Hello,

We fit out process plants. We need a floor-standing dry-type three-phase transformer to feed 460 V loads from a 2300 V delta supply. It stands indoors, in rooms that reach 40 °C and where oil is not allowed. We expect to take 100 a year.

It must give 880 kVA continuously at 60 Hz, as 460Y/266 V with the neutral brought out. Some sites run up to 5% high or low, so we set each unit once, dead, in 2.5% steps. The impulse levels are the standard 20 kV and 10 kV. Full-load losses may be 13 kW at most. Our 460 V boards are rated for 25 kA, and the unit must survive a short at its output for 2 s. There is no power for fans. We want a contact that opens on overheating, for a 250 V, 2 A trip circuit.

The space is 2.0 m long, 1.6 m deep and 2.15 m high, and the floor takes 3200 kg. Riggers raise one end at a time on jacks that are 80 mm high when closed, then anchor the unit. Offices adjoin, so hum must not pass into the floor. For repair, the core and windings must come out upward by crane while the case stays put.

Cables rise from the floor through M40 glands: one per line at the front, three per line and three for the neutral at the rear, and an earth on each side. Line and neutral lugs have two 14.3 mm holes 44.45 mm apart. No 12 mm finger may reach live metal. Covers must need a tool, and two fitters must be able to carry any of them, so 35 kg at most.

We aim to pay USD 42,000 each. We know your winding and sheet-metal shop won't buy press tools for this, and that the brake beside its punch stops at 1250 mm. Longer bends go to the brake by the laser.

Regards,
Plant electrical purchasing

---

**1. Currents and forces to design for**

- The supply line carries 880,000 / (√3 × 2300) = 221 A, and each delta coil 128 A. A 460 V line carries 1104 A.
- I aim for an impedance of 5.7%, and 5.2% at the least. That gives 1104 / 0.052 = 21 kA in a short, with a peak near 46 kA.
- With one end jacked, the unit pivots on its far edge. Each of the two lugs takes 26.7 kN × 889 / 1593 / 2 = 7.4 kN.

**2. One core for three phases**

Three single-phase cores would each need a return leg of about 0.037 m² × 1.25 m × 7650 kg/m³ = 350 kg. That adds a tonne to a 2720 kg unit and breaks the 3200 kg limit. One three-leg core lets the fluxes close through common yokes.

The legs stand 540 mm apart and the coils are 516 mm across, so the row is 1596 mm long and fits a 1778 mm case. The core section has five steps, 383 cm² gross. At 2300 / 156 = 14.7 V a turn it runs at 1.5 T.

The sheets are flat strips with mitred ends, and those of the yokes have a V-notch. All their cuts are straight, so they need shears and no press tool. The clamp studs stand beyond the yoke ends, and resin-glass bands press the clamps between the legs. No hole is cut in the core steel.

**3. Aluminium windings, because of the price**

For the same resistance, copper needs about 0.6 of the section but twice the mass, at a higher price per kilogram. The space allows the larger aluminium coils.

- **Low voltage:** 18 turns of sheet, 800 × 1 mm, at 1.4 A/mm². Built from strips of the high-voltage size, each turn would need 18 in hand.
- **High voltage:** two 13 × 3.4 mm strips in hand, in three layers, at 1.45 A/mm².
- **Between them:** a 35 mm gap with a 3 mm barrier. This gap largely sets the impedance.

**4. Cooling without fans**

Five 16 mm ducts run up each coil set. Air enters through 272 louvres, each open by 6 mm, about 0.16 m² in all. It leaves through four high slots with about 0.3 m² of screen opening.

One switch could miss an overheated phase. So a 175 °C switch sits in the inner duct of each low-voltage coil, and the three are in series. Each keeps its own cable down to the terminal block, with no joint in the hot air.

**5. Taps on a bolted link**

The setting is made once, with the unit dead, so a rotary tap switch would cost money for no use. Each coil has six tap leads and one copper link. Its five places give 148, 152, 156, 160 and 164 turns, or 2.6% a step.

**6. Keeping the coils pressed**

I estimate that a coil grows 1.7 mm between cold and full load. Rigid screws would either crush it hot or leave it loose cold. Four die springs of 528 N/mm, set 5 mm, press each coil with 4 × 528 × 5 = 10.6 kN cold and about 14 kN hot.

**7. Output bars that survive a short**

X1 and X0 stand 270 mm apart, so a 46 kA peak pushes them with 2 × 10⁻⁷ × 46,000² / 0.27 = 1570 N/m. Each line terminal is a 130 × 10 mm bar, edgewise to that force, held by insulating rails 1270 mm apart. With 1700 N at the cable pad, the stress across the lug holes is 431 N·m / 19.4 cm³ = 22 MPa, against a yield of about 170 MPa for 6101-T6.

The line and neutral pads stand 650 mm above the floor, in the cool inlet air and 545 mm over their glands. The entry plates are aluminium, since steel round a single phase would heat.

**8. Two covers on each face**

One full-height cover on a long side would weigh about 55 kg. Split at a middle rail, the lower weighs about 29 kg and the upper 26 kg. Each hangs on two pins in slanted notches, so it stays up when its six screws are out.

The lower long cover is 1640 mm wide, too long for the brake beside the punch. Its top and bottom flanges are therefore separate angles, spot welded on. The lower end cover is 1132 mm wide and is flanged all round.

**9. Base, jacks and hum**

Two folded channels, 90 × 75 × 6 mm, carry the core on six rubber pads. With about 2350 kg on them, each channel has 3.0 kN·m at mid-span, or about 95 MPa at the bolt hole. Under the flat of the feet the pads see 23 kN / 26,100 mm² = 0.88 MPa. Rubber bushes keep the mount bolts from bridging them.

The lugs have their flange at the top, 90 mm clear of the floor, so an 80 mm jack goes under.

**Making**

- **Frame, clamps and upper covers:** laser and brake. One long rail serves at top and base.
- **Lower covers:** punched, with louvres formed on the turret, then bent.
- **Core:** sheared, stacked, banded and varnished.
- **Coils:** wound with their ducts and leads, then each set impregnated once.
- **Insulating rails, blocks, wedges:** sawn, drilled or milled from laminate and pultruded glass.
- **Conductor bars:** sawn or bent, then drilled. The terminals and the neutral bar are tinned. Holes in the coil leads are drilled in a jig on the coil, so that they line up.
- **Bought:** fasteners, springs, eye bolts, rubber bushes, thermal switches, terminal block, trip-cable gland, earth braid, cable lugs, and the alarm loom's grommets, clips and bushes.

**Assembly**

1. Weld and coat the base frame, clamps and covers. Bolt the base together with its lugs.
2. Stack the legs on the bottom yoke. Fit lower clamps and feet.
3. Lower the coils onto their blocks and wedge them. Fit upper blocks, springs, top yoke, upper clamps and tie rods.
4. Fit rails, terminals, alarm wiring, jumpers and tap links.
5. Set the core and coils on the pads. Fit entry plates and earth bonds.
6. Erect posts, rails, bearers and roof. Test, then hang the covers.

**Check against the brief**

- **880 kVA in a 40 °C room:** to be tested. I estimate 155 °C at the switches at full load. When they trip at 175 °C, the hottest turn is near 210 °C, which calls for a 220 °C insulation system. The coil blocks and tap boards are of GPO-3, which is rated lower, so their temperature has to be worked out, or a 220 °C laminate chosen.
- **Voltage steps:** met, 5.1% each way against 5%.
- **Impulse levels:** to be tested. I hold 75 mm from bare high-voltage metal to earth.
- **Losses:** estimated 11.8 kW against 13 kW, to be tested.
- **25 kA boards:** 21 kA by estimate; impedance to be measured.
- **2 s short:** to be tested. From 40 °C the earth bonds need 21,200 A × √(2 s) / 196 = 153 mm². That is just too much for the 150 mm² size, so the cable and the braid are both 185 mm².
- **No fans, no oil:** met, as only air that rises by its own heat cools it.
- **Overheat contact:** rated 250 V, 2.5 A for a 250 V, 2 A circuit, so met. The trip point is to be tested; I expect about 110% load. Its wires stay live when the transformer is isolated, so they are orange.
- **Size:** met, 1794 × 1420 × 1934 mm over louvres, lugs and roof screws, in a space of 2000 × 1600 × 2150 mm.
- **Mass:** met, 2720 kg against 3200 kg.
- **Jacks and anchors:** met for jacks, with 90 mm under the lugs. Even at a flange's tip, 7.4 kN × 65 mm / 2500 mm³ = 192 MPa, against 355 MPa for its steel. For anchors there is a 25 mm hole in each, but a spacer tube under it, so that tightening doesn't bend the flange, isn't in the model yet and must be added before release.
- **Hum:** to be tested on site.
- **Lifting out:** the way is clear once covers, roof, three bearers, cables, earth bonds and the six mount bolts are off, which is slow. An eye bolt may see 13.5 kN; to be proved by a test lift.
- **Cables:** met, with 4 holes for M40 glands at the front and 13 at the rear, and for each line or neutral lug two 14.3 mm holes 44.45 mm apart.
- **Fingers:** met, with 10 mm screen slots and 6 mm louvres against a 12 mm finger. The floor closes the open bottom. The empty 13 mm holes in the base rails lie under the entry plates, away from live metal.
- **Covers:** met. Those on the walls weigh 29 kg at most, against 35 kg, and have six screws each. The roof sheet, 1772 × 1264 mm, would weigh 35.2 kg in 2 mm steel, so it is 1.5 mm thick and weighs 26.4 kg; whether it drums between the bearers has to be tried.
- **Price:** not costed. Parts and shop hours at 100 a year still have to be summed against USD 42,000. Aluminium windings, bolted tap links, the shared rail and the absence of press tools serve it.

design.py (build123d, millimetres) builds the pieces and their assembly, and ends with product, the parts list, where each made piece names the folder of its shop programs. Its other words: bodies: what moves as one, the first standing still; joins: how the copies of a body hold; joints: a tree, each at 0 in the pose drawn; order: each copy with the way it comes from, and how far; show: about six seconds of the product at work; yearly: how many are made in a year; spec: the ratings, loads, sizes and flows of such a product; tools: tool points with their payload; harnesses: wires and cables with their ends, holds and runs, cut to length. Part 1 of 4:

FILE: design.py
"""Ventilated dry-type transformer: 880 kVA, 2300 V delta to 460Y/266 V, 60 Hz. The HV side is the front, the LV side the rear."""

from collections import defaultdict
from math import acos, atan2, cos, degrees, hypot, radians, sin, sqrt, tan

from build123d import *


# Rating
KVA, HV_VOLTS, LV_VOLTS, HZ = 880, 2300, 460, 60
HV_AMPS, LV_AMPS = (round(1000 * KVA / sqrt(3) / volts) for volts in (HV_VOLTS, LV_VOLTS))

# Frame
LENGTH, DEPTH, FRAME_H = 1778, 1270, 1928
SHEET, FRAME_T = 2, 3  # bent at a radius of one thickness where no other is given
PLATE, PLATE_R = 6, 8
POST_W, POST_STUB, POST_R = 63, 51, 10
POST_LIP = 96
RAIL_H, RAIL_GAP = 102, 1
RAIL_FLANGE = 48
BRACKET_LEG, BRACKET_H, BASE_PLATE_T = 254, 86, 12
POST_BOLT_IN, POST_BOLT_PITCH = 38, 38
RAIL_BOLTS_IN = (140, 229)
BEARER_XS = (-438, 108, 516)
BEARER_H, BEARER_FLANGE, BEARER_TAB, BEARER_SET = 76, 45, 50, 25
FLANGE_SCREW_IN, LONG_FLANGE_SCREWS, END_FLANGE_SCREWS = 34, (-750, -250, 250, 750), (-500, 0, 500)
ROOF_IN, ROOF_T = 3, 1.5  # at 2 thick the roof would be over 35 kg
LUG_L, LUG_H, LUG_OUT, LUG_T, LUG_HOLE, LUG_HOLE_OUT = 150, 100, 75, 10, 25, 45

# Panels
PANEL_H, PANEL_GAP, MIDDLE_H = 828, 6, 54
PANEL_SCREW_IN, PANEL_SCREW_PITCH, PANEL_TRAVEL = 81, 357, 1500
PANEL_DEEP, PANEL_ANGLE_LEG = 20, 22
PANEL_STANDOFF_L, SPACER_D, SPACER_WALL = 22, 12, 2
HOOK_RISE, HOOK_DEEP, HOOK_SLOPE, HOOK_FLARE, HOOK_PLAY = 320, 11, 18, 45, 0.5  # of the pins on which a panel hangs
SLOT_Z, SLOT_H, SLOT_IN = 1570, 116, 202
BAFFLE_LEAN = 35
BAFFLE_H, BAFFLE_LIP, CHEEK_START = 166, 25, 8
SCREEN_SLOT, SCREEN_PITCH, SCREEN_RIM = 10, 14, 10
LOUVRE_L, LOUVRE_W, LOUVRE_H = 108, 18, 8
LOUVRE_Z, LOUVRE_ROWS, LOUVRE_ROW_PITCH, LOUVRE_COLUMN_PITCH = 226, 8, 22, 142
LONG_COLUMNS, END_COLUMNS = 10, 7
GUARD_Z, GUARD_OVER = 335, 20
NAMEPLATE, NAMEPLATE_Z = (200, 150, 0.8), 1400

# Base
BEAM_Y = 283
BEAM_H, BEAM_FLANGE, BEAM_BOLT_OUT = 90, 75, 44
BATTEN_L, BATTEN_PITCH, BATTEN_IN = 170, 300, 6
GROUND_PAD, GROUND_THREAD = (90, 40, 20), IN / 2
ENTRY_IN, ENTRY_W, ENTRY_LIP, ENTRY_NOTCH, GLAND_PITCH = 24, 266, 30, 115, 65
HV_GLAND_Y, LV_GLAND_Y = 450, 430
PAD_W, PAD_T, PAD_R = 60, 12, 6
BUSH_D, BUSH_BORE, BUSH_FLANGE_D, BUSH_T = 24, 16.5, 45, 6
FOOT_L, FOOT_W, FOOT_H, FOOT_WALL, FOOT_ACCESS = 660, 100, 60, 5, 50

# Core: five steps in a 234 circle, 383 cm2, 1.5 T at 14.8 V a turn
PACKETS = ((220, 76), (200, 120), (170, 160), (130, 190), (80, 216))  # strip width and stack
LEG_PITCH = 540
CORE_SHEET_T, SHEETS_A_STEP = 0.3, 2
STEP_LAPS = (-6, 0, 6)  # shift of the mitres along the legs, from step to step in turn
STRAP_W, STRAP_T, STRAP_END, LINER_T, LINER_OVER = 60, 5, 35, 1, 5
PIN_D, PIN_L, PIN_CHAMFER, PIN_GROOVE, PIN_PLAY = 20, 11, 1, 3, 0.4
BAND_W, BAND_T, BAND_PITCH, BANDS = 40, 2, 260, 4
WEDGE_W, LEG_WEDGE_T, STRAP_WEDGE_T, STRAP_WEDGE_L, WEDGE_LEAD_IN = 31, 8, 4, 80, 60
CLAMP_L, CLAMP_H, CLAMP_FLANGE, CLAMP_T, CLAMP_R, CLAMP_BOLT_OUT = 1480, 250, 85, 8, 10, 51
NOTCH_MOUTH, NOTCH_ROOT, NOTCH_DEEP, NOTCH_R = 220, 160, 44, 20
STUD_X, STUD_PITCH, STUD_L = 685, 100, 300
YOKE_BAND_W, YOKE_BAND_T = 25, 3
RIB_SET, END_RIB_X, RIB_W, RIB_SNIPE, RIB_PLAY = 45, 720, 70, 15, 1
SLING_LEAN = 30  # from the vertical, at most
TIE_ROD_L, SLEEVE_D, SLEEVE_WALL = 1070, 22, 2.5
YOKE_PAD_L, BED_W, BED_PLAY = 300, 50, 1
EARTH_X, EARTH_STRIP_W, EARTH_STRIP_T, EARTH_STRIP_DEEP = 90, 40, 0.5, 60

# Coils: LV of sheet in three sections, HV of two strips in hand in three layers; 5.7% impedance, 5.2% at the least
LV_TURNS, HV_TURNS, TAP_TURNS = 18, 156, 4
LAYER_TURNS, END_SECTION_TURNS, TURN_PITCH = 58, 29, 13.5  # of each inner HV layer, and above the tap break
COIL_H, END_MARGIN, DUCT, HEADROOM = 850, 25, 16, 90
TUBE_R, TUBE_WALL, BARRIER_WALL = 125, 4, 3
LV_SHEET_T, HV_STRIP_W, HV_STRIP_T = 1, 13, 3.4
LV_BUILD, HV_LAYER_BUILD = 8, 8
LAYER_PAPER_T, CROSSOVER_W = 2, 60  # between the inner HV layers
LV_EYE_R, LV_CROSSING_T, HV_CROSSING_L, CROSSING_ANGLE, HV_FLAT_ANGLE = 3, 2, 30, 45, 36
LV_STICKS, HV_STICKS = 16, 24  # to a ring within the LV coil and outside it, 49 to 65 apart
STICK_W, STICK_WAIST, STICK_HEAD, STICK_BEVEL, STICK_SHORT = 10, 5, 4, 1.5, 10
BLOCK_T, BLOCK_H, BLOCK_OVER, BLOCK_ANGLE, BLOCK_SEAT_R = 44, 60, 4, 52, 200
BLOCK_TAB_W, BLOCK_TAB_H, DOWEL_D, DOWEL_DEEP, DOWEL_PLAY = 12, 8, 16, 20, 0.1
POCKET_D, PRESSURE_PLATE_PLAY = 32.5, 0.5
SPRING_D, SPRING_BORE, SPRING_FREE, SPRING_SET = 32, 16, 38, 5  # ISO 10243

# Over-temperature switches, one in each LV coil
WELL_L, WELL_WALL, SWITCH_D, SWITCH_L, SWITCH_CAP_D, SWITCH_CAP_H = 100, 3, 9.8, 95, 14, 8
TRIP_C = 175  # the well is near 155 C at full load in a 40 C room, and trips with the hottest turn near 210 C

# Alarm wiring: the cables of the switches form one loom, which runs in the rear upper clamp and down a conduit to a terminal block
ALARM_WIRE, ALARM_AMPS = "1 mm2 orange PTFE 600 V", 2.5  # orange, as it stays live when the transformer is isolated
SWITCH_CABLE, SWITCH_CABLE_L, CORE_PITCH = "2x1 orange PTFE cable 600 V", 3500, 2
LOOM_DS = (4.3, 8.6, 9)  # over the cables of one, two and three switches
CHAFE_SLEEVE_D = 9.6  # silicone-glass, where the loom passes the edges of bracket and rail
LEAD_SLOT_W, LEAD_SLOT_DEEP, LEAD_SLOT_R = 6, 12, 155
WIRE_OUT, WIRE_DROP, WIRE_RISER, WIRE_TURN = 25, 50, (68, 174), 20
GROMMET_D, GROMMET_BORE, GROMMET_LIP = 16, 10, 3
BRIDGE_W, BRIDGE_T, BRIDGE_BEND = 16, 4, 1.5
BRIDGE_L, BRIDGE_H, BRIDGE_FOOT, BRIDGE_PITCH = 260, 20, 20, 480
BRIDGE_TIES = ((85, -85), (20, -110), (120, 55))  # from the middle of each bridge, by phase
TIE_HOLE, TIE_HOLE_IN, BRACKET_TIES, RAIL_TIE_SET = 8, 16, (130, 60), 45
CLIP_W, CLIP_T, CLIP_REACH, CLIP_SET, CONDUIT_OVER = 12, 1, 20, 38, 12
CONDUIT_BUSH_L = 12
ALARM_POLES, ALARM_POLE_PITCH, ALARM_BLOCK, ALARM_BASE_T, ALARM_DROP = 6, 12, (96, 22, 22), 8, 38
ALARM_ENTRY_D, ALARM_ENTRY_DEEP, ALARM_ENTRY_H, ALARM_WELL_D, ALARM_WELL_DEEP = 4.5, 9, 10, 6, 5
ALARM_SCREW_PITCH, ALARM_THREAD = 86, 4

# Bars and taps
LV_BAR = LV_BAR_W, LV_BAR_T = 80, 10
HV_BAR = HV_BAR_W, HV_BAR_T = 40, 5
HV_TERMINAL_W, HV_TERMINAL_T = 50, 10
LV_TERMINAL_W = 130
BAR_EDGE = 1.5  # radius of the edges
BAR_BEND, TERMINAL_BEND = 3, 4  # radius of the middle line at a bend, in thicknesses
LV_FINISH_RISE, LV_START_RISE, HV_LEAD_OVER, HV_LAP_DROP, HV_LAP_RISE, HV_LEAD_FOOT = 25, 55, 15, 70, 80, 65
LAP_END, LAP_PITCH, LAP_RISE = 20, 40, 125  # bar ends 40 to 80
LAP_PLATE_W, LAP_PLATE_T, FLOAT_HOLE = 76, 4, 16
NEMA_PITCH, NEMA_HOLE, NEMA_END, NEMA_Z = 44.45, 14.3, 40, 650  # NEMA pad
BOARD_Y, BOARD_T, BOARD_H, BOARD_RISE, LOWER_BOARD_Z = 320, 20, 100, 120, 300
CRANK_RISE, CRANK_OUT, NEUTRAL_KNEE = 155, 90, 80
HV_BOARD_L, LV_BOARD_L, BOARD_BOLT_X = 1160, 1220, 360
STANDOFF_H, STANDOFF_FLANGE, STANDOFF_SET = 80, 70, 42
NEUTRAL_Y, HANGER_W, HANGER_SET = 250, 40, 110
CLEAT_L, CLEAT_W, CLEAT_CAP_T, CLEAT_BOLT_PITCH = 130, 50, 12, 90
TAP_BAR = TAP_BAR_W, TAP_BAR_T = 30, 4
TAP_ACROSS, TAP_RISE, TAP_LAP, TAPS = 25, 48, 18, 6
TAP_POST, TAP_POST_R, TAP_POST_PLAY, TAP_THREAD = (30, 22), 7, 0.2, 10
TAP_BOARD = TAP_BOARD_W, TAP_BOARD_H, TAP_BOARD_T = 170, 80, 12
TAP_BOARD_R, TAP_BAND_W, LINK_W, LINK_T = 10, 15, 24, 4

# Standard parts
COARSE = {4: 0.7, 6: 1, 8: 1.25, 10: 1.5, 12: 1.75, 16: 2, 20: 2.5, 30: 3.5, IN / 2: round(IN / 13, 3)}
DRILL_POINT = 118
CLEAR = {4: 4.5, 6: 7, 8: 9, 10: 11, 12: 13.5, 16: 18, 20: 22, 30: 33}
HEXAGON = {  # flats, head, nut
    6: (10, 4, 5.2), 8: (13, 5.3, 6.8), 10: (16, 6.4, 8.4), 12: (18, 7.5, 10.8), 16: (24, 10, 14.8), 20: (30, 12.5, 18),
    30: (46, 18.7, 25.6), IN / 2: (19, 7.9, 11.1),
}
TIP_CHAMFER = 0.6
LOCK_COLLAR = {16: (22, 20, 1.6), 20: (28, 25, 2.3)}  # the squeezed crown of an all-metal lock nut: foot, top, height
CAP_SCREW = {4: (7, 3, 2)}  # head, key, depth of the socket
CARRIAGE = {8: (20, 4.5, 8.5, 3), 12: (30, 7, 13, 4)}  # head, its height, square hole, and the short neck of ISO 8678
NECK_OVER, DOME_RIM, POST_NECK_HOLE = 0.2, 1, 12.5
FLANGE_NUT = {6: (14, 1.1, 6), 8: (18, 1.2, 8), 12: (26, 1.8, 12)}  # flange, its thickness, height
WASHERS = {  # bore, outside, thickness
    "Washer M12": (13, 24, 2.5), "Washer M16": (17, 30, 3), "Washer M20": (21, 37, 3), "Washer M30": (31, 56, 4),
    "Wide washer": (13, 37, 3), "Mount washer": (17, 50, 3), "Disc spring": (20.4, 40, 2.5),
    "Conical washer M10": (10.5, 23, 2.5), "Conical washer M12": (13, 29, 3), "Lock washer": (13, 20.5, 1),
}
PANEL_THREAD = 6
CLINCH_D, CLINCH_H, CLINCH_HOLE, CLINCH_SHANK = 11, 4, 8.7, 0.9
WELD_STUD_L, WELD_FLANGE_D, WELD_FLANGE_T = 30, 7.5, 0.8
HOOK_PIN_D, HOOK_PIN_L, HOOK_FLANGE_D = 5, 16, 6.5  # ISO 13918
WELD_NUT_H, WELD_NUT_PILOT_D, WELD_NUT_PILOT_H, WELD_NUT_HOLE = 13, 18.8, 1.8, 19  # DIN 929 M16
EYE_THREAD, EYE_SHANK, EYE_COLLAR_D, EYE_COLLAR_H, EYE_Z, EYE_BORE, EYE_RING = 30, 45, 65, 22, 55, 60, 24  # DIN 580
GLAND_HOLE, ALARM_GLAND_HOLE = 40.3, 20.3  # for glands M40 and M20
GLAND_THREAD, GLAND_THREAD_PITCH, GLAND_SHANK, GLAND_FLATS, GLAND_BORE = 20, 1.5, 10, 24, 10  # EN 62444, M20
GLAND_NUT_H, GLAND_CAP_Z, GLAND_CAP_H, GLAND_H = 4, 8, 10, 24
PALM_W, PALM_T, PALM_HOLE = 37, 6, 13  # lug M12
BARREL_D, BARREL_BORE, BARREL_REACH, BARREL_DEEP, BARREL_Z = 25.5, 19, 82, 40, 14  # DIN 46235, 185 mm2
BOND_MM2, BOND_Z, BOND_SWING = 185, 215, 30  # in a 40 C room, copper under silicone bears 21 kA for 2 s from 153 mm2
BRAID_W, BRAID_T, BRAID_R, FERRULE_L, FERRULE_WALL = 40, 7.5, 24, 32, 1  # earth braid, 185 mm2

# Sizes that follow
TURN_VOLTS = HV_VOLTS / HV_TURNS
MAIN_TURNS = HV_TURNS + (TAPS // 2 - 1) * TAP_TURNS - END_SECTION_TURNS
RAIL_IN = POST_STUB + RAIL_GAP
PANEL_IN = POST_W + PANEL_GAP
LIP_DEEP = SHEET + PANEL_STANDOFF_L - FRAME_T
RAIL_ZS = (RAIL_H / 2, FRAME_H - RAIL_H / 2)
MIDDLE_Z = FRAME_H / 2
LOWER_Z = RAIL_H + RAIL_GAP + PANEL_H / 2
UPPER_Z = MIDDLE_Z + MIDDLE_H / 2 + RAIL_GAP + PANEL_H / 2
BAFFLE_DEEP = BAFFLE_H * tan(radians(BAFFLE_LEAN))
LUG_X = LENGTH / 2 - sum(RAIL_BOLTS_IN) / 2
BEAM_L = LENGTH - 2 * (FRAME_T + BASE_PLATE_T)
BEAM_TOP = FRAME_T + BEAM_H
FOOT_TOP = BEAM_TOP + PAD_T + FOOT_H
YOKE_FACE, CORE_STACK = PACKETS[-1]
LEG_XS = (LEG_PITCH, 0, -LEG_PITCH)  # phases 1, 2, 3
TIE_XS = (-LEG_PITCH / 2, LEG_PITCH / 2)
CONDUIT_X, NEUTRAL_X = TIE_XS
BOTTOM_YOKE_Z = FOOT_TOP + CLAMP_H / 2
COIL_Z = FOOT_TOP + CLAMP_H + BLOCK_H
COIL_TOP = COIL_Z + COIL_H
WINDING_H, STICK_L = COIL_H - 2 * END_MARGIN, COIL_H - 2 * STICK_SHORT
POCKET_DEEP = SPRING_FREE - SPRING_SET + PLATE
BLOCK_TOP = COIL_TOP + BLOCK_H
TOP_YOKE_Z = COIL_TOP + HEADROOM + CLAMP_H / 2
CLAMP_TOP = TOP_YOKE_Z + CLAMP_H / 2
YOKE_PITCH = TOP_YOKE_Z - BOTTOM_YOKE_Z
CORE_Z = BOTTOM_YOKE_Z + YOKE_PITCH / 2
CLAMP_Y = CORE_STACK / 2 + LINER_T + STRAP_T
CLAMP_BOLT_Y = CLAMP_Y + CLAMP_BOLT_OUT
EARTH_STRIP_Y = (PACKETS[-2][1] + EARTH_STRIP_T) / 2
BLOCK_XS = [x + s * BLOCK_SEAT_R * cos(radians(BLOCK_ANGLE)) for x in LEG_XS for s in (-1, 1)]
BLOCK_Y = BLOCK_SEAT_R * sin(radians(BLOCK_ANGLE))
LV_BORES = [TUBE_R + k * (LV_BUILD + DUCT) for k in range(3)]
LV_R = LV_BORES[-1] + LV_BUILD
BARRIER_R = LV_R + DUCT + BARRIER_WALL
BLOCK_TAB_R = BARRIER_R + DUCT / 2
HV_BORE = BARRIER_R + DUCT
HV_SEAT = HV_BORE - 1
HV_INNER_BUILD = 2 * HV_LAYER_BUILD + LAYER_PAPER_T
HV_R = HV_BORE + HV_INNER_BUILD + DUCT + HV_LAYER_BUILD
STICK_ANGLE, HV_STICK_ANGLE = 360 / LV_STICKS, 360 / HV_STICKS
LAP_Z, HV_LAP_Z = COIL_TOP + LAP_RISE, COIL_Z - HV_LAP_DROP
LAP_HALF = LAP_PITCH / 2 + LAP_END
LEAD_TOP = COIL_H + LAP_RISE + LAP_HALF
BOARD_Z = LAP_Z + BOARD_RISE
TERMINAL_Y = BOARD_Y + BOARD_T
NEUTRAL_FACE = NEUTRAL_Y + LV_BAR_T
HANGER_T, HANGER_XS = BOARD_Y - NEUTRAL_FACE, (LEG_PITCH - HANGER_SET, HANGER_SET, HANGER_SET - LEG_PITCH)
JUMPER_Y = TERMINAL_Y + HV_TERMINAL_T
HV_LEAD_RAIL_T = JUMPER_Y - HV_BAR_T - BOARD_Y
JUMPER_TOP, JUMPER_FOOT = COIL_TOP + HV_LAP_RISE, HV_LAP_Z + LAP_PITCH / 2
JUMPER_FALL = JUMPER_TOP - JUMPER_FOOT
BREAK_RISE, END_SECTION_H = ((turns + 1) * TURN_PITCH for turns in (MAIN_TURNS - 2 * LAYER_TURNS, END_SECTION_TURNS))
BREAK_H = WINDING_H - BREAK_RISE - END_SECTION_H
TAP_Z = COIL_Z + END_MARGIN + BREAK_RISE + BREAK_H / 2
LINK_PITCH = hypot(TAP_ACROSS, TAP_RISE)
LINK_ANGLE = degrees(atan2(TAP_ACROSS, TAP_RISE))
LINK_SHIFT, LINK_SWING = 2 * TAP_ACROSS, 2 * LINK_ANGLE
TAP_POINTS = [((k - (TAPS - 1) / 2) * TAP_ACROSS, (k % 2 - 1 / 2) * TAP_RISE) for k in range(TAPS)]  # from the left: below and above the break in turn
GROUND_PAD_X = EARTH_X + NEMA_PITCH / 2
CLIP_X, CLIP_ZS = CONDUIT_X - CLIP_REACH, (LOWER_BOARD_Z + CLIP_SET, BOARD_Z - CLIP_SET)
CONDUIT_Y, CONDUIT_FOOT, CONDUIT_TOP = TERMINAL_Y + CLIP_T + SLEEVE_D / 2, CLIP_ZS[0] - CONDUIT_OVER, CLIP_ZS[1] + CONDUIT_OVER
LOOM_Y, LOOM_Z = CLAMP_Y + CLAMP_T + WIRE_OUT, TOP_YOKE_Z - WIRE_DROP
BRIDGE_XS, RAIL_TIE_X = (BRIDGE_PITCH, 0, -BRIDGE_PITCH), CONDUIT_X - RAIL_TIE_SET

BOTH = (-1, 1)
ON_BASE = (Align.CENTER, Align.CENTER, Align.MIN)
HANGING = (Align.CENTER, Align.CENTER, Align.MAX)
PAIR = [(0, s * LAP_PITCH / 2) for s in BOTH]
FOUR = [(s * LAP_PITCH / 2, y) for s in BOTH for _, y in PAIR]
LUG_BOLTS = [(s * (RAIL_BOLTS_IN[1] - RAIL_BOLTS_IN[0]) / 2, LUG_H - RAIL_H / 2) for s in BOTH]
CLEAT_BOLTS = [(s * CLEAT_BOLT_PITCH / 2, 0) for s in BOTH]
ALARM_SCREWS = [(s * ALARM_SCREW_PITCH / 2, 0) for s in BOTH]
POLE_XS = [(k - (ALARM_POLES - 1) / 2) * ALARM_POLE_PITCH for k in range(ALARM_POLES)]  # from the left, seen from the rear


# Sketches and features that many pieces share


def outline(points):
    """A face through the points, looking up."""
    turn = sum(a[0] * b[1] - a[1] * b[0] for a, b in zip(points, [*points[1:], points[0]]))
    return Face(Wire.make_polygon(points if turn > 0 else points[::-1]))


def folded(points, thickness, radii):
    """The section of a folded sheet whose middle line runs through the points; radii: inside, one for all bends or one each."""
    points = [Vector(*p) for p in points]
    ways = [(b - a).normalized() for a, b in zip(points, points[1:])]
    lefts = [Vector(-w.Y, w.X) for w in ways]
    halves = [(a + b) * (thickness / 2 / (1 + a.dot(b))) for a, b in zip([lefts[0], *lefts], [*lefts, lefts[-1]])]
    rim = [p - h for p, h in zip(points, halves)] + [p + h for p, h in zip(points, halves)][::-1]
    with BuildSketch(mode=Mode.PRIVATE) as section:
        add(outline([(p.X, p.Y) for p in rim]))
        for k in range(1, len(points) - 1):
            radius = radii[k - 1] if isinstance(radii, tuple) else radii
            inward = halves[k] if ways[k - 1].cross(ways[k]).Z > 0 else -halves[k]
            fillet(section.vertices().sort_by_distance(points[k] + inward)[0], radius)
            fillet(section.vertices().sort_by_distance(points[k] - inward)[0], radius + thickness)
    return section.sketch


def channel(width, deep, thickness, radius):
    """The section of a folded channel: its back on the x axis, its flanges toward -y."""
    x, y = (width - thickness) / 2, -thickness / 2
    return folded([(-x, -deep), (-x, y), (x, y), (x, -deep)], thickness, radius)


def flatted(radius, flat, angle, corner=0):
    """A turn that leaves its circle at an angle each side of +y and runs over a flat at y = flat."""
    a = radians(angle)
    half = (radius - flat * cos(a)) / sin(a)
    with BuildSketch(mode=Mode.PRIVATE) as turn:
        with BuildLine():
            arc = CenterArc((0, 0), radius, 90 + angle, 360 - 2 * angle)
            Polyline(arc @ 1, (half, flat), (-half, flat), arc @ 0)
        make_face()
        if corner:
            fillet(turn.vertices().group_by(Axis.Y)[-1], corner)
    return turn.sketch


def pierce(points, size, plane=Plane.XY, reach=30, square=False):
    """Cuts round or square holes at points of a plane, so far to each side of it."""
    with BuildSketch(plane, mode=Mode.PRIVATE) as holes:
        with Locations(*points):
            Rectangle(size, size) if square else Circle(size / 2)
    extrude(holes.sketch, reach, both=True, mode=Mode.SUBTRACT)


def slab(length, width, thickness, holes=(), hole=CLEAR[12], corner=0):
    with BuildPart() as part:
        Box(length, width, thickness, align=ON_BASE)
        if corner:
            fillet(part.edges().filter_by(Axis.Z), corner)
        if holes:
            pierce(holes, hole)
    return part.part


def tube(radius, wall, length):
    with BuildPart() as part:
        Cylinder(radius, length, align=ON_BASE)
        Hole(radius - wall)
    return part.part


# Frame. A piece of a wall has its outer face on z = 0 and y upward.


def make_corner_post():
    """Stands on its outer corner. Both legs step back into lips for the panels, and are cut short beside the rails."""
    mid, step, lip = FRAME_T / 2, POST_W - FRAME_T / 2, LIP_DEEP + FRAME_T / 2
    leg = [(step, mid), (step, lip), (POST_LIP, lip)]
    radii = (FRAME_T, FRAME_T, POST_R, FRAME_T, FRAME_T)
    with BuildPart() as part:
        extrude(folded([(y, x) for x, y in leg[::-1]] + [(mid, mid)] + leg, FRAME_T, radii), FRAME_H)
        with Locations(*[(x, y, z) for x, y in ((POST_STUB, 0), (0, POST_STUB)) for z in RAIL_ZS]):
            Box(POST_LIP, POST_LIP, RAIL_H + RAIL_GAP, align=(Align.MIN, Align.MIN, Align.CENTER), mode=Mode.SUBTRACT)
        for face in (Plane.XZ, Plane.YZ):
            pierce([(POST_BOLT_IN, z + s * POST_BOLT_PITCH / 2) for z in RAIL_ZS for s in BOTH], CARRIAGE[8][2], face, square=True)
            pierce([(PANEL_SCREW_IN, z + k * PANEL_SCREW_PITCH) for z in (LOWER_Z, UPPER_Z) for k in (-1, 0, 1)], CLINCH_HOLE, face)
            pierce([(PANEL_SCREW_IN, MIDDLE_Z)], CLEAR[6], face)
    return part.part


def make_corner_bracket():
    """Like all that lies behind a rail or post, it has room for the necks of the carriage bolts."""
    mid = FRAME_T + PLATE / 2
    with BuildPart() as part:
        extrude(folded([(mid, BRACKET_LEG), (mid, mid), (BRACKET_LEG, mid)], PLATE, PLATE_R), BRACKET_H / 2, both=True)
        for face in (Plane.XZ, Plane.YZ):
            pierce([(POST_BOLT_IN, s * POST_BOLT_PITCH / 2) for s in BOTH], CLEAR[8], face, square=True)
            pierce([(inset, 0) for inset in RAIL_BOLTS_IN], CLEAR[12], face, square=True)
    return part.part


def stepped_end():
    """The end of a plate of the base frame, with the corner of the case at x = 0. Two such ends interlock, and leave a groove for the weld."""
    root, tip, half = FRAME_T + BASE_PLATE_T, FRAME_T + POST_R, BRACKET_H / 2
    return [(tip, half), (tip, 0), (root, 0), (root, -half)]


def make_base_corner_plate():
    """Backs a lug, and passes the lift and the twist of a jack to an end plate."""
    with BuildPart() as part:
        extrude(outline(stepped_end() + [(BRACKET_LEG, s * BRACKET_H / 2) for s in BOTH]), -BASE_PLATE_T)
        pierce([(POST_BOLT_IN, s * POST_BOLT_PITCH / 2) for s in BOTH], POST_NECK_HOLE)
        pierce([(inset, 0) for inset in RAIL_BOLTS_IN], CLEAR[12])
    return part.part


def make_base_end_plate():
    """Carries both beams from corner to corner while the unit stands on jacks."""
    left = [(x - DEPTH / 2, y) for x, y in stepped_end()]
    with BuildPart() as part:
        extrude(outline(left + [(-x, -y) for x, y in left]), -BASE_PLATE_T)
        pierce([(s * (DEPTH / 2 - POST_BOLT_IN), k * POST_BOLT_PITCH / 2) for s in BOTH for k in BOTH], POST_NECK_HOLE)
        pierce([(x, 0) for x in (*corner_bolts(DEPTH), -BEAM_Y, BEAM_Y)], CLEAR[12], square=True)
    return part.part


def corner_bolts(span):
    return [s * (span / 2 - inset) for s in BOTH for inset in RAIL_BOLTS_IN]


def rail(span, bolts, screws):
    with BuildPart() as part:
        extrude(Plane.YZ * channel(RAIL_H, RAIL_FLANGE, FRAME_T, FRAME_T), span / 2 - RAIL_IN, both=True)
        pierce([(x, 0) for x in (*corner_bolts(span), *bolts)], CARRIAGE[12][2], square=True)
        pierce([(x, -FLANGE_SCREW_IN) for x in screws], CLINCH_HOLE, Plane.XZ, RAIL_H)
    return part.part


def make_long_rail():
    """Serves at the top and, turned over, at the base, where the three holes for the roof bearers stay empty."""
    return rail(LENGTH, BEARER_XS, LONG_FLANGE_SCREWS)


def make_base_end_rail():
    return rail(DEPTH, (-BEAM_Y, BEAM_Y), END_FLANGE_SCREWS)


def make_top_end_rail():
    return rail(DEPTH, (), END_FLANGE_SCREWS)


def make_base_lug():
    """Rolled angle for a jack or an anchor bolt; its heel lies on the x axis, and its bolted leg runs along y."""
    section = [(0, 0), (0, LUG_OUT), (LUG_T, LUG_OUT), (LUG_T, LUG_T), (LUG_H, LUG_T), (LUG_H, 0)]
    with BuildPart() as part:
        extrude(Plane.YZ * outline(section), LUG_L / 2, both=True)
        pierce(LUG_BOLTS, CARRIAGE[12][2], square=True)
        pierce([(0, LUG_HOLE_OUT)], LUG_HOLE, Plane.XZ)
    return part.part


def make_base_beam():
    with BuildPart() as part:
        extrude(Plane.YZ * channel(BEAM_H, BEAM_FLANGE, PLATE, PLATE_R), BEAM_L / 2, both=True)
        pierce([(x, -BEAM_BOLT_OUT) for x in LEG_XS], WELD_NUT_HOLE, Plane.XZ.offset(-BEAM_H / 2))
    return part.part


def make_beam_batten():
    """Closes the beam's channel on each side of a mount, so that it doesn't twist under the core."""
    return slab(BATTEN_L, BEAM_H - 2 * PLATE - RIB_PLAY, PLATE)


def make_ground_pad():  # NEMA pad with two 1/2-13 UNC threads
    return slab(*GROUND_PAD, [(s * NEMA_PITCH / 2, 0) for s in BOTH], GROUND_THREAD)


def entry_plate(glands, gland_y, alarm=False):
    """Aluminium, so that no steel rings a single phase. It lies on the base rails, with the wall of the case at y = 0."""
    edge, half = ENTRY_IN + ENTRY_W, LENGTH / 2 - ENTRY_IN
    lip = [(ENTRY_IN, FRAME_T / 2), (edge + 2.5 * FRAME_T, FRAME_T / 2), (edge + 2.5 * FRAME_T, FRAME_T - ENTRY_LIP)]
    screws = [(x, FLANGE_SCREW_IN) for x in LONG_FLANGE_SCREWS] + [(s * (LENGTH / 2 - FLANGE_SCREW_IN), DEPTH / 2 - END_FLANGE_SCREWS[-1]) for s in BOTH]
    with BuildPart() as part:
        with Locations((0, ENTRY_IN + ENTRY_W / 2)):
            Box(2 * half, ENTRY_W, FRAME_T, align=ON_BASE)
        extrude(Plane.YZ * folded(lip, FRAME_T, 1.5 * FRAME_T), half - ENTRY_LIP, both=True)
        pierce([(s * LENGTH / 2, 0) for s in BOTH], 2 * ENTRY_NOTCH, square=True)
        pierce(screws, CLEAR[6])
        pierce([(x, DEPTH / 2 - gland_y) for x in glands], GLAND_HOLE)
        if alarm:
            pierce([(-CONDUIT_X, DEPTH / 2 - gland_y)], ALARM_GLAND_HOLE)
    return part.part


def make_hv_entry_plate():  # three lines and the earth
    return entry_plate([*LEG_XS, -GROUND_PAD_X], HV_GLAND_Y)


def make_lv_entry_plate():  # three cables for each line and for the neutral, the earth, and the alarm pair
    return entry_plate([x + k * GLAND_PITCH for x in (*LEG_XS, -NEUTRAL_X) for k in (-1, 0, 1)] + [2 * GLAND_PITCH], LV_GLAND_Y, alarm=True)


def make_roof_bearer():
    """An angle under the roof, with a tab at each end; the bolts lie on the x axis."""
    span, top = DEPTH - 2 * FRAME_T, RAIL_H / 2
    web = BEARER_SET - FRAME_T / 2
    angle = [(top - BEARER_H, web), (top - FRAME_T / 2, web), (top - FRAME_T / 2, BEARER_SET - BEARER_FLANGE)]
    with BuildPart() as part:
        extrude(Plane.XZ * Pos(0, BEARER_SET) * channel(span, BEARER_FLANGE, FRAME_T, FRAME_T), BEARER_TAB / 2, both=True)
        extrude(Plane.YZ * folded(angle, FRAME_T, FRAME_T), DEPTH / 2 - RAIL_IN, both=True)
        pierce([(0, 0)], CLEAR[12], Plane.YZ, span, square=True)
    return part.part


def make_roof():
    with BuildPart() as part:
        with BuildSketch():
            RectangleRounded(LENGTH - 2 * ROOF_IN, DEPTH - 2 * ROOF_IN, POST_R)
        extrude(amount=ROOF_T)
        pierce([(x, s * (DEPTH / 2 - FLANGE_SCREW_IN)) for s in BOTH for x in LONG_FLANGE_SCREWS], CLEAR[6])
        pierce([(s * (LENGTH / 2 - FLANGE_SCREW_IN), y) for s in BOTH for y in END_FLANGE_SCREWS], CLEAR[6])
    return part.part


# Panels


def pan(span, height, thickness=SHEET, all_round=True):
    """A sheet between two posts, flanged inward at its sides, or all round with open corners."""
    width, bend = span - 2 * PANEL_IN, 2 * thickness if all_round else 0
    with BuildPart() as part:
        if all_round:
            extrude(Plane.YZ * channel(height, PANEL_DEEP, thickness, thickness), width / 2 - bend, both=True)
        extrude(Plane.XZ * channel(width, PANEL_DEEP, thickness, thickness), height / 2 - bend, both=True)
    return part.part


def hook_notch():
    """The corners of the notch in a side flange, as height on the panel and depth behind its face, and the radius at its root.
    Its upper edge lies on the pin and falls toward the mouth, so that the panel's weight draws it in; the lower edge leads the pin in."""
    slope, flare, radius = radians(HOOK_SLOPE), radians(HOOK_FLARE), HOOK_PIN_D / 2
    root = HOOK_DEEP - radius - HOOK_PLAY
    run = PANEL_DEEP + SHEET - root
    top = HOOK_RISE + radius / cos(slope) + (HOOK_DEEP - root) * tan(slope)
    foot = top - HOOK_PIN_D - 2 * HOOK_PLAY
    return [(top - run * tan(slope), root + run), (top, root), (foot, root), (foot - run * tan(flare), root + run)], radius


def hooked_pan(span, all_round=True):
    """A panel's blank. It hangs on a pin of each post, with its screw holes before their threads."""
    blank, (corners, radius) = pan(span, PANEL_H, SHEET, all_round), hook_notch()
    with BuildPart() as part:
        add(blank)
        with BuildSketch(Plane.YZ) as notch:
            add(outline([(y, -deep) for y, deep in corners]))
            fillet(notch.vertices().group_by(Axis.Y)[-1], radius)
        extrude(amount=span / 2, both=True, mode=Mode.SUBTRACT)
        pierce(panel_screws(span), CLEAR[6])
    return part.part


def panel_screws(span):
    return [(s * (span / 2 - PANEL_SCREW_IN), k * PANEL_SCREW_PITCH) for s in BOTH for k in (-1, 0, 1)]


def louvre_points(columns):
    return [((i - (columns - 1) / 2) * LOUVRE_COLUMN_PITCH, LOUVRE_Z - LOWER_Z + (j - (LOUVRE_ROWS - 1) / 2) * LOUVRE_ROW_PITCH)
            for i in range(columns) for j in range(LOUVRE_ROWS)]


def louvre_hood():
    """The form of one louvre, highest along its cut lower edge."""
    with BuildPart() as part:
        extrude(Plane.YZ * outline([(-LOUVRE_W / 2, 0), (LOUVRE_W / 2, 0), (-LOUVRE_W / 2, LOUVRE_H)]), LOUVRE_L / 2, both=True)
        crest = LOUVRE_L / 2 - LOUVRE_H
        ends = [(-LOUVRE_L / 2, 0), (LOUVRE_L / 2, 0), (crest, LOUVRE_H), (-crest, LOUVRE_H)]
        extrude(Plane.XZ * outline(ends), LOUVRE_W, both=True, mode=Mode.INTERSECT)
    return part.part


def lower_panel(span, columns, all_round=True):
    blank, hood = hooked_pan(span, all_round), louvre_hood()
    with BuildPart() as part:
        add(blank)
        with Locations(*louvre_points(columns)):
            add(hood)
        with Locations(*[(x, y, -SHEET) for x, y in louvre_points(columns)]):
            add(hood, mode=Mode.SUBTRACT)
    return part.part


def upper_panel(span):
    blank = hooked_pan(span)
    with BuildPart() as part:
        add(blank)
        with Locations((0, SLOT_Z + SLOT_H / 2 - UPPER_Z)):
            Box(span - 2 * SLOT_IN, SLOT_H, PANEL_DEEP, mode=Mode.SUBTRACT)
    return part.part


def baffle(span):
    """Rises inward from the sill of an outlet slot and sheds drips. Its lip and both cheeks lie against the back of the panel, at z = 0."""
    width, lean = span - 2 * SLOT_IN + 2 * SHEET, radians(BAFFLE_LEAN)
    run = BAFFLE_H / cos(lean) - 1.5 * SHEET * tan(lean)
    knee = Vector(0, 0, -SHEET / 2)
    slope = Plane(knee, x_dir=(1, 0, 0), z_dir=(0, cos(lean), -sin(lean)))
    crest = knee + slope.z_dir * run
    with BuildPart() as part:
        extrude(slope.offset(CHEEK_START) * Pos(0, SHEET / 2) * channel(width, BAFFLE_H, SHEET, SHEET), run - CHEEK_START)
        split(bisect_by=Plane.XY, keep=Keep.BOTTOM)
        split(bisect_by=Plane.XZ.offset(-BAFFLE_H), keep=Keep.TOP)
        extrude(Plane.YZ * folded([(-BAFFLE_LIP, knee.Z), (0, knee.Z), (crest.Y, crest.Z)], SHEET, SHEET), width / 2 - 2 * SHEET, both=True)
    return part.part


def screen(span):
    """Lies on a baffle and keeps fingers out."""
    width, deep = span - 2 * SLOT_IN + 2 * SCREEN_RIM, round(BAFFLE_DEEP) + SCREEN_RIM
    with BuildPart() as part:
        with BuildSketch():
            with Locations((0, deep / 2)):
                Rectangle(width, deep)
                with GridLocations(SCREEN_PITCH, 0, (width - 3 * SCREEN_RIM) // SCREEN_PITCH, 1):
                    Rectangle(SCREEN_SLOT, deep - 2 * SCREEN_RIM, mode=Mode.SUBTRACT)
        extrude(amount=SHEET)
    return part.part


def louvre_guard(columns):
    """Leans down over the louvres from the back of the panel, at z = 0. A wire that is pushed up through them meets it, and not a terminal."""
    section = [(BAFFLE_LIP, -SHEET / 2), (0, -SHEET / 2), (-BAFFLE_H, -SHEET / 2 - BAFFLE_DEEP)]
    with BuildPart() as part:
        extrude(Plane.YZ * folded(section, SHEET, SHEET), louvre_points(columns)[-1][0] + LOUVRE_L / 2 + GUARD_OVER, both=True)
    return part.part


def make_lower_long_panel():
    # The brake beside the turret is 1250 long, so the top and bottom flanges are angles welded on behind
    return lower_panel(LENGTH, LONG_COLUMNS, all_round=False)


def make_panel_angle():
    section = [(-PANEL_ANGLE_LEG, -1.5 * SHEET), (-SHEET / 2, -1.5 * SHEET), (-SHEET / 2, -PANEL_DEEP)]
    with BuildPart() as part:
        extrude(Plane.YZ * folded(section, SHEET, SHEET), LENGTH / 2 - PANEL_IN - 2.5 * SHEET, both=True)
    return part.part


def make_lower_end_panel():
    return lower_panel(DEPTH, END_COLUMNS)


def make_upper_long_panel():
    return upper_panel(LENGTH)


def make_upper_end_panel():
    return upper_panel(DEPTH)


def make_long_middle_rail():
    return pan(LENGTH, MIDDLE_H, FRAME_T)


def make_end_middle_rail():
    return pan(DEPTH, MIDDLE_H, FRAME_T)


def make_rail_spacer():
    """Stands on a weld stud, between a middle rail and the lip of a post."""
    return tube(SPACER_D / 2, SPACER_WALL, LIP_DEEP - FRAME_T)


def make_long_baffle():
    return baffle(LENGTH)


def make_end_baffle():
    return baffle(DEPTH)


def make_long_screen():
    return screen(LENGTH)


def make_end_screen():
    return screen(DEPTH)


def make_long_louvre_guard():
    return louvre_guard(LONG_COLUMNS)


def make_end_louvre_guard():
    return louvre_guard(END_COLUMNS)


def make_nameplate():
    return slab(*NAMEPLATE)


# Core and clamps
# The mitres are sheared and laced with a step after every second sheet; each packet is drawn with its sheets sorted by step


def stepped(sheet):
    """A stack along y; sheet gives an outline in x and z from half the strip's width and the shift of its mitres."""
    with BuildPart() as part:
        below = 0
        for width, stack in PACKETS:
            book = (stack / 2 - below) / len(STEP_LAPS)
            for k, shift in enumerate(STEP_LAPS):
                extrude(Plane.XZ.offset(below + k * book) * outline(sheet(width / 2, shift)), book)
            below = stack / 2
        mirror(about=Plane.XZ)
    return part.part


def outer_leg_sheet(w, shift):
    end = YOKE_PITCH / 2 + shift
    return [(w, -end - w), (w, end + w), (-w, end - w), (-w, w - end)]


def centre_leg_sheet(w, shift):
    end = YOKE_PITCH / 2 + shift
    return [(0, -end), (w, w - end), (w, end - w), (0, end), (-w, end - w), (-w, w - end)]


def yoke_sheet(w, shift):
    """Where the sheets of the legs are longer, it is shorter and notched deeper, so that they overlap in turn."""
    end, mouth = LEG_PITCH - shift, w + shift
    return [(-end - w, -w), (end + w, -w), (end - w, w), (mouth, w), (0, -shift), (-mouth, w), (w - end, w)]


def make_outer_leg():
    return stepped(outer_leg_sheet)


def make_centre_leg():
    return stepped(centre_leg_sheet)


def make_yoke():
    stack = stepped(yoke_sheet)
    with BuildPart() as part:
        add(stack)
        # The sheets of the top yoke part round the earth strip; its room is drawn as a slit
        with Locations((-EARTH_X, -EARTH_STRIP_Y, -YOKE_FACE / 2)):
            Box(EARTH_STRIP_W, EARTH_STRIP_T, EARTH_STRIP_DEEP, align=ON_BASE, mode=Mode.SUBTRACT)
    return part.part


def make_locking_strap():
    return slab(STRAP_W, YOKE_PITCH + 2 * STRAP_END, STRAP_T, [(0, s * YOKE_PITCH / 2) for s in BOTH], PIN_D + PIN_PLAY)


def make_strap_pin():
    """Stands on the end that enters the clamp. The other is bevelled for a plug weld, which is dressed flush with the strap."""
    with BuildPart() as part:
        Cylinder(PIN_D / 2, PIN_L, align=ON_BASE)
        chamfer(part.edges().sort_by(Axis.Z)[0], PIN_CHAMFER)
        chamfer(part.edges().sort_by(Axis.Z)[-1], PIN_GROOVE)
    return part.part


def make_strap_liner():
    return slab(STRAP_W + 2 * LINER_OVER, YOKE_PITCH + 2 * (STRAP_END + LINER_OVER), LINER_T)

def make_core_band():
    """Resin-glass tape, drawn taut over the corners of the leg and its two straps, and cured there."""
    quarter = [(width / 2, stack / 2) for width, stack in PACKETS[:-1]] + [(STRAP_W / 2, CLAMP_Y)]
    half = quarter + [(-x, y) for x, y in quarter[::-1]]
    eye = outline(half + [(-x, -y) for x, y in half])
    with BuildPart() as part:
        with BuildSketch():
            add(eye)
            offset(amount=BAND_T)
            add(eye, mode=Mode.SUBTRACT)
        extrude(amount=BAND_W / 2, both=True)
    return part.part


def wedge(thickness, length):
    """Fills the gap from the bands of a leg to the bore of the winding tube. Its far end is bevelled to lead it in."""
    bevel = thickness * tan(radians(WEDGE_LEAD_IN))
    with BuildPart() as part:
        extrude(Plane.XZ * outline([(0, 0), (thickness, 0), (thickness, length - bevel), (0, length)]), WEDGE_W / 2, both=True)
    return part.part


def make_leg_wedge():
    return wedge(LEG_WEDGE_T, COIL_H)


def make_strap_wedge():
    return wedge(STRAP_WEDGE_T, STRAP_WEDGE_L)


def make_yoke_pad():
    return slab(YOKE_PAD_L, YOKE_FACE, LINER_T + STRAP_T)


def bed_seats():
    """Length and height of the seat for each packet of the bottom yoke."""
    return [(stack + BED_PLAY, (CLAMP_H - width) / 2) for width, stack in PACKETS]


def make_yoke_bed():
    """Stands on a foot and carries every packet, so that the weight of a leg does not hang on the friction of the clamps."""
    *seats, (length, height) = bed_seats()
    with BuildPart() as part:
        with BuildSketch(Plane.YZ):
            Rectangle(length, height, align=(Align.CENTER, Align.MIN))
            for span, level in seats:
                with Locations((0, level)):
                    Rectangle(span, height, align=(Align.CENTER, Align.MIN), mode=Mode.SUBTRACT)
        extrude(amount=BED_W / 2, both=True)
    return part.part


def make_yoke_clamp():
    """The flange at +y faces the coils: it is notched for air, and takes the blocks' dowels or pressure screws. The other takes the feet or the eye bolts."""
    coil_side, far_side = Plane.XZ.offset(-CLAMP_H / 2), Plane.XZ.offset(CLAMP_H / 2)
    root = NOTCH_DEEP - CLAMP_FLANGE
    notch = [(-NOTCH_MOUTH / 2, -CLAMP_FLANGE), (NOTCH_MOUTH / 2, -CLAMP_FLANGE), (NOTCH_ROOT / 2, root), (-NOTCH_ROOT / 2, root)]
    with BuildPart() as part:
        extrude(Plane.YZ * channel(CLAMP_H, CLAMP_FLANGE, CLAMP_T, CLAMP_R), CLAMP_L / 2, both=True)
        with BuildSketch(coil_side) as notches:
            with Locations(*[(x, 0) for x in LEG_XS]):
                add(outline(notch))
            fillet(notches.vertices().group_by(Axis.Y)[-1], NOTCH_R)
        extrude(amount=CLAMP_T, mode=Mode.SUBTRACT)
        pierce([(s * STUD_X, k * STUD_PITCH / 2) for s in BOTH for k in BOTH], CLEAR[20])
        pierce([(x, 0) for x in LEG_XS], CLEAR[PIN_D])
        pierce([(x, -CLAMP_BOLT_OUT) for x in TIE_XS], CLEAR[16], coil_side)
        pierce([(x, -CLAMP_BOLT_OUT) for x in TIE_XS], CLEAR[EYE_THREAD], far_side)
        pierce([(x, CLAMP_Y - BLOCK_Y) for x in BLOCK_XS], CLEAR[DOWEL_D], coil_side)
        pierce([(x, -CLAMP_BOLT_OUT) for x in LEG_XS], CLEAR[20], far_side)
        pierce([(EARTH_X, -CLAMP_BOLT_OUT)], CLEAR[12], far_side)
    return part.part


def make_clamp_rib():
    """A pair leads the pull of an eye bolt to the tie rod below it; one at each end of the clamp stiffens the web beside the studs."""
    with BuildPart() as part:
        with BuildSketch() as rib:
            Rectangle(RIB_W, CLAMP_H - 2 * CLAMP_T - RIB_PLAY, align=(Align.MIN, Align.CENTER))
            chamfer(rib.vertices().group_by(Axis.X)[0], RIB_SNIPE)
        extrude(amount=CLAMP_T / 2, both=True)
        pierce([(WIRE_OUT, -WIRE_DROP)], GROMMET_D)
    return part.part


def bridge_path():
    half = [(BRIDGE_L / 2, BRIDGE_H - BRIDGE_T / 2), (BRIDGE_L / 2, BRIDGE_T / 2), (BRIDGE_L / 2 + BRIDGE_FOOT, BRIDGE_T / 2)]
    return [(-y, z) for y, z in half[::-1]] + half


def make_tie_bridge():
    """A round-edged bar that stands with two feet on the web of the rear upper clamp, one over each coil. The alarm loom is tied along it."""
    return bar(bridge_path(), BRIDGE_W, BRIDGE_T, BRIDGE_BEND)


def make_yoke_band():
    """Resin-glass tape, wound taut and cured round both clamps over a rib. It presses them on the yoke between the legs, where the studs would only bow them."""
    with BuildPart() as part:
        with BuildSketch(Plane.YZ):
            eye = Rectangle(2 * (CLAMP_Y + CLAMP_FLANGE), CLAMP_H)
            offset(amount=YOKE_BAND_T)
            add(eye, mode=Mode.SUBTRACT)
        extrude(amount=YOKE_BAND_W / 2, both=True)
    return part.part


def make_rail_bracket():
    """Welded to the web of a clamp; its flange, on z = 0, carries an insulating rail. The holes in its leg take cable ties."""
    leg = STANDOFF_SET - CLAMP_T / 2
    section = [(STANDOFF_SET - STANDOFF_FLANGE, -CLAMP_T / 2), (leg, -CLAMP_T / 2), (leg, CLAMP_Y + CLAMP_T - BOARD_Y)]
    with BuildPart() as part:
        extrude(Plane.XZ * folded(section, CLAMP_T, CLAMP_R), STANDOFF_H / 2, both=True)
        pierce(PAIR, CLEAR[12])
        pierce([(STANDOFF_H / 2 - TIE_HOLE_IN, -back) for back in BRACKET_TIES], TIE_HOLE, Plane.YZ.offset(leg))
    return part.part


def make_foot():
    """The clamps are bolted to its top wall alone; a socket reaches their nuts through the bottom."""
    with BuildPart() as part:
        with BuildSketch(Plane.XZ):
            RectangleRounded(FOOT_W, FOOT_H, 2 * FOOT_WALL)
            RectangleRounded(FOOT_W - 2 * FOOT_WALL, FOOT_H - 2 * FOOT_WALL, FOOT_WALL, mode=Mode.SUBTRACT)
        extrude(amount=FOOT_L / 2, both=True)
        pierce([(0, s * CLAMP_BOLT_Y) for s in BOTH], CLEAR[20], Plane.XY.offset(FOOT_H / 2))
        pierce([(0, s * CLAMP_BOLT_Y) for s in BOTH], FOOT_ACCESS, Plane.XY.offset(-FOOT_H / 2))
        pierce([(0, s * BEAM_Y) for s in BOTH], BUSH_D, reach=FOOT_H)
    return part.part


def make_isolation_pad():
    return slab(FOOT_W, PAD_W, PAD_T, [(0, 0)], CLEAR[16], PAD_R)


def make_tie_rod_sleeve():
    """Insulates its rod from the coils."""
    return tube(SLEEVE_D / 2, SLEEVE_WALL, YOKE_PITCH - CLAMP_H)


def make_core_earth_strip():
    """The core's only earth: laid in between two sheets of the top yoke, which are scraped bare there, and bolted on the rear clamp, at z = 0."""
    y, z, tip = EARTH_STRIP_Y, EARTH_STRIP_T / 2, (YOKE_FACE - CLAMP_H) / 2 - EARTH_STRIP_DEEP
    with BuildPart() as part:
        extrude(Plane.YZ * folded([(y, tip), (y, z), (CLAMP_BOLT_Y + LAP_END, z)], EARTH_STRIP_T, 2 * EARTH_STRIP_T), EARTH_STRIP_W / 2, both=True)
        pierce([(0, CLAMP_BOLT_Y)], CLEAR[12])
    return part.part


def make_earth_strip_pad():
    """Lets the clamp press the sheets on the earth strip."""
    return slab(EARTH_STRIP_W, YOKE_FACE, LINER_T + STRAP_T)


# Coils: tubes, windings and leads stand about the axis of their leg


def make_winding_tube():
    return tube(TUBE_R, TUBE_WALL, COIL_H)


def make_barrier():
    return tube(BARRIER_R, BARRIER_WALL, COIL_H)


def lv_section():
    """One sheet in three sections of six turns. It starts over a lead at the rear, crosses each duct once and ends under the other lead."""
    first, second, third = LV_BORES
    seat = first + LV_BAR_T
    outside = flatted(LV_R, LV_R, STICK_ANGLE, LV_BUILD)
    first_section = flatted(first + LV_BUILD, seat + LV_BUILD, 2 * STICK_ANGLE, LV_BUILD + LV_EYE_R)
    eye = flatted(first, seat, 2 * STICK_ANGLE, LV_EYE_R)
    reach, spread = second + LV_BUILD / 2, radians(STICK_ANGLE)
    crossing = outline([(0, 0), *[(reach * sin(k * spread), reach * cos(k * spread)) for k in (-1, 0, 1)]])
    with BuildSketch(mode=Mode.PRIVATE) as section:
        add(outside)
        Circle(third, mode=Mode.SUBTRACT)
        with PolarLocations(third - DUCT / 2, 1, 90 + STICK_ANGLE / 2):
            Rectangle(2 * DUCT, LV_CROSSING_T, rotation=CROSSING_ANGLE)
        Circle(second + LV_BUILD)
        Circle(second, mode=Mode.SUBTRACT)
        add(first_section)
        add(crossing)
        add(eye, mode=Mode.SUBTRACT)
    return section.sketch


def hv_inner_section():
    """The first layer, with a flat in the bore for the start lead."""
    with BuildSketch(mode=Mode.PRIVATE) as section:
        Circle(HV_BORE + HV_LAYER_BUILD)
        Circle(HV_BORE, mode=Mode.SUBTRACT)
        with Locations((0, -HV_SEAT)):
            Rectangle(2 * HV_BAR_W, HV_BAR_T, align=(Align.CENTER, Align.MAX))
    return section.sketch


def layer_crossover(height):
    """Where the top turn passes from the first layer to the second, at the rear."""
    with BuildPart() as part:
        with Locations((0, HV_BORE + HV_LAYER_BUILD)):
            Box(CROSSOVER_W, HV_LAYER_BUILD, height, align=HANGING)
    return part.part


def hv_outer_section():
    """The tapped layer, with a flat at the front for the tap leads and the finish lead."""
    outside = flatted(HV_R, HV_R, HV_FLAT_ANGLE, HV_LAYER_BUILD)
    with BuildSketch(mode=Mode.PRIVATE) as section:
        add(outside, rotation=180)
        Circle(HV_R - HV_LAYER_BUILD, mode=Mode.SUBTRACT)
    return section.sketch


def prism(section, height):
    with BuildPart() as part:
        extrude(section, height)
    return part.part


def make_lv_coil():
    return prism(lv_section(), WINDING_H)


def make_edge_packing():
    """Glass felt, wound in beside each edge of the sheet. It keeps the sheet from shifting, and takes the pressure of the blocks."""
    return prism(lv_section(), END_MARGIN)


def make_hv_coil():
    """From the start lead the strip runs up one inner layer and down the other, crosses the duct at the foot, and climbs the outer layer to the tap break."""
    inner, outer = hv_inner_section(), hv_outer_section()
    crossover, middle = layer_crossover(TURN_PITCH), tube(HV_BORE + HV_INNER_BUILD, HV_LAYER_BUILD, WINDING_H)
    with BuildPart() as part:
        extrude(inner, WINDING_H)
        with Locations((0, 0, WINDING_H)):
            add(crossover)
        add(middle)
        with PolarLocations(HV_BORE + HV_INNER_BUILD + DUCT / 2, 1, 270 + HV_STICK_ANGLE / 2):
            Box(HV_CROSSING_L, 2 * HV_STRIP_T, HV_STRIP_W, rotation=(0, 0, CROSSING_ANGLE), align=ON_BASE)
        extrude(outer, BREAK_RISE)
    return part.part


def make_layer_insulation():
    """Eight wraps of 0.25 aramid paper between the inner HV layers. At the foot these stand 1710 V apart: 0.7 kV a mm, with the cover of the strips."""
    wraps, notch = tube(HV_BORE + HV_LAYER_BUILD + LAYER_PAPER_T, LAYER_PAPER_T, COIL_H), layer_crossover(END_MARGIN + TURN_PITCH)
    with BuildPart() as part:
        add(wraps)
        with Locations((0, 0, COIL_H)):
            add(notch, mode=Mode.SUBTRACT)
    return part.part


def make_hv_end_section():
    """The rest of the outer layer, wound the same way from the tap break to the finish lead. Only the tap link joins it to its coil."""
    return prism(hv_outer_section(), END_SECTION_H)


def make_break_collar():
    """Fills the tap break, and passes the pressure of the blocks down the outer layer."""
    return prism(hv_outer_section(), BREAK_H)


def make_inner_collar():
    """Glass tape, wound on at each end of the layers to keep the turns from the yokes."""
    return prism(hv_inner_section(), END_MARGIN)


def make_middle_collar():
    return tube(HV_BORE + HV_INNER_BUILD, HV_LAYER_BUILD, END_MARGIN)


def make_outer_collar():
    return prism(hv_outer_section(), END_MARGIN)


def make_switch_well():
    """Wound into the top of the inner LV duct, against the first section, which is cooled on one face only and runs hottest."""
    return tube(DUCT / 2, WELL_WALL, WELL_L)
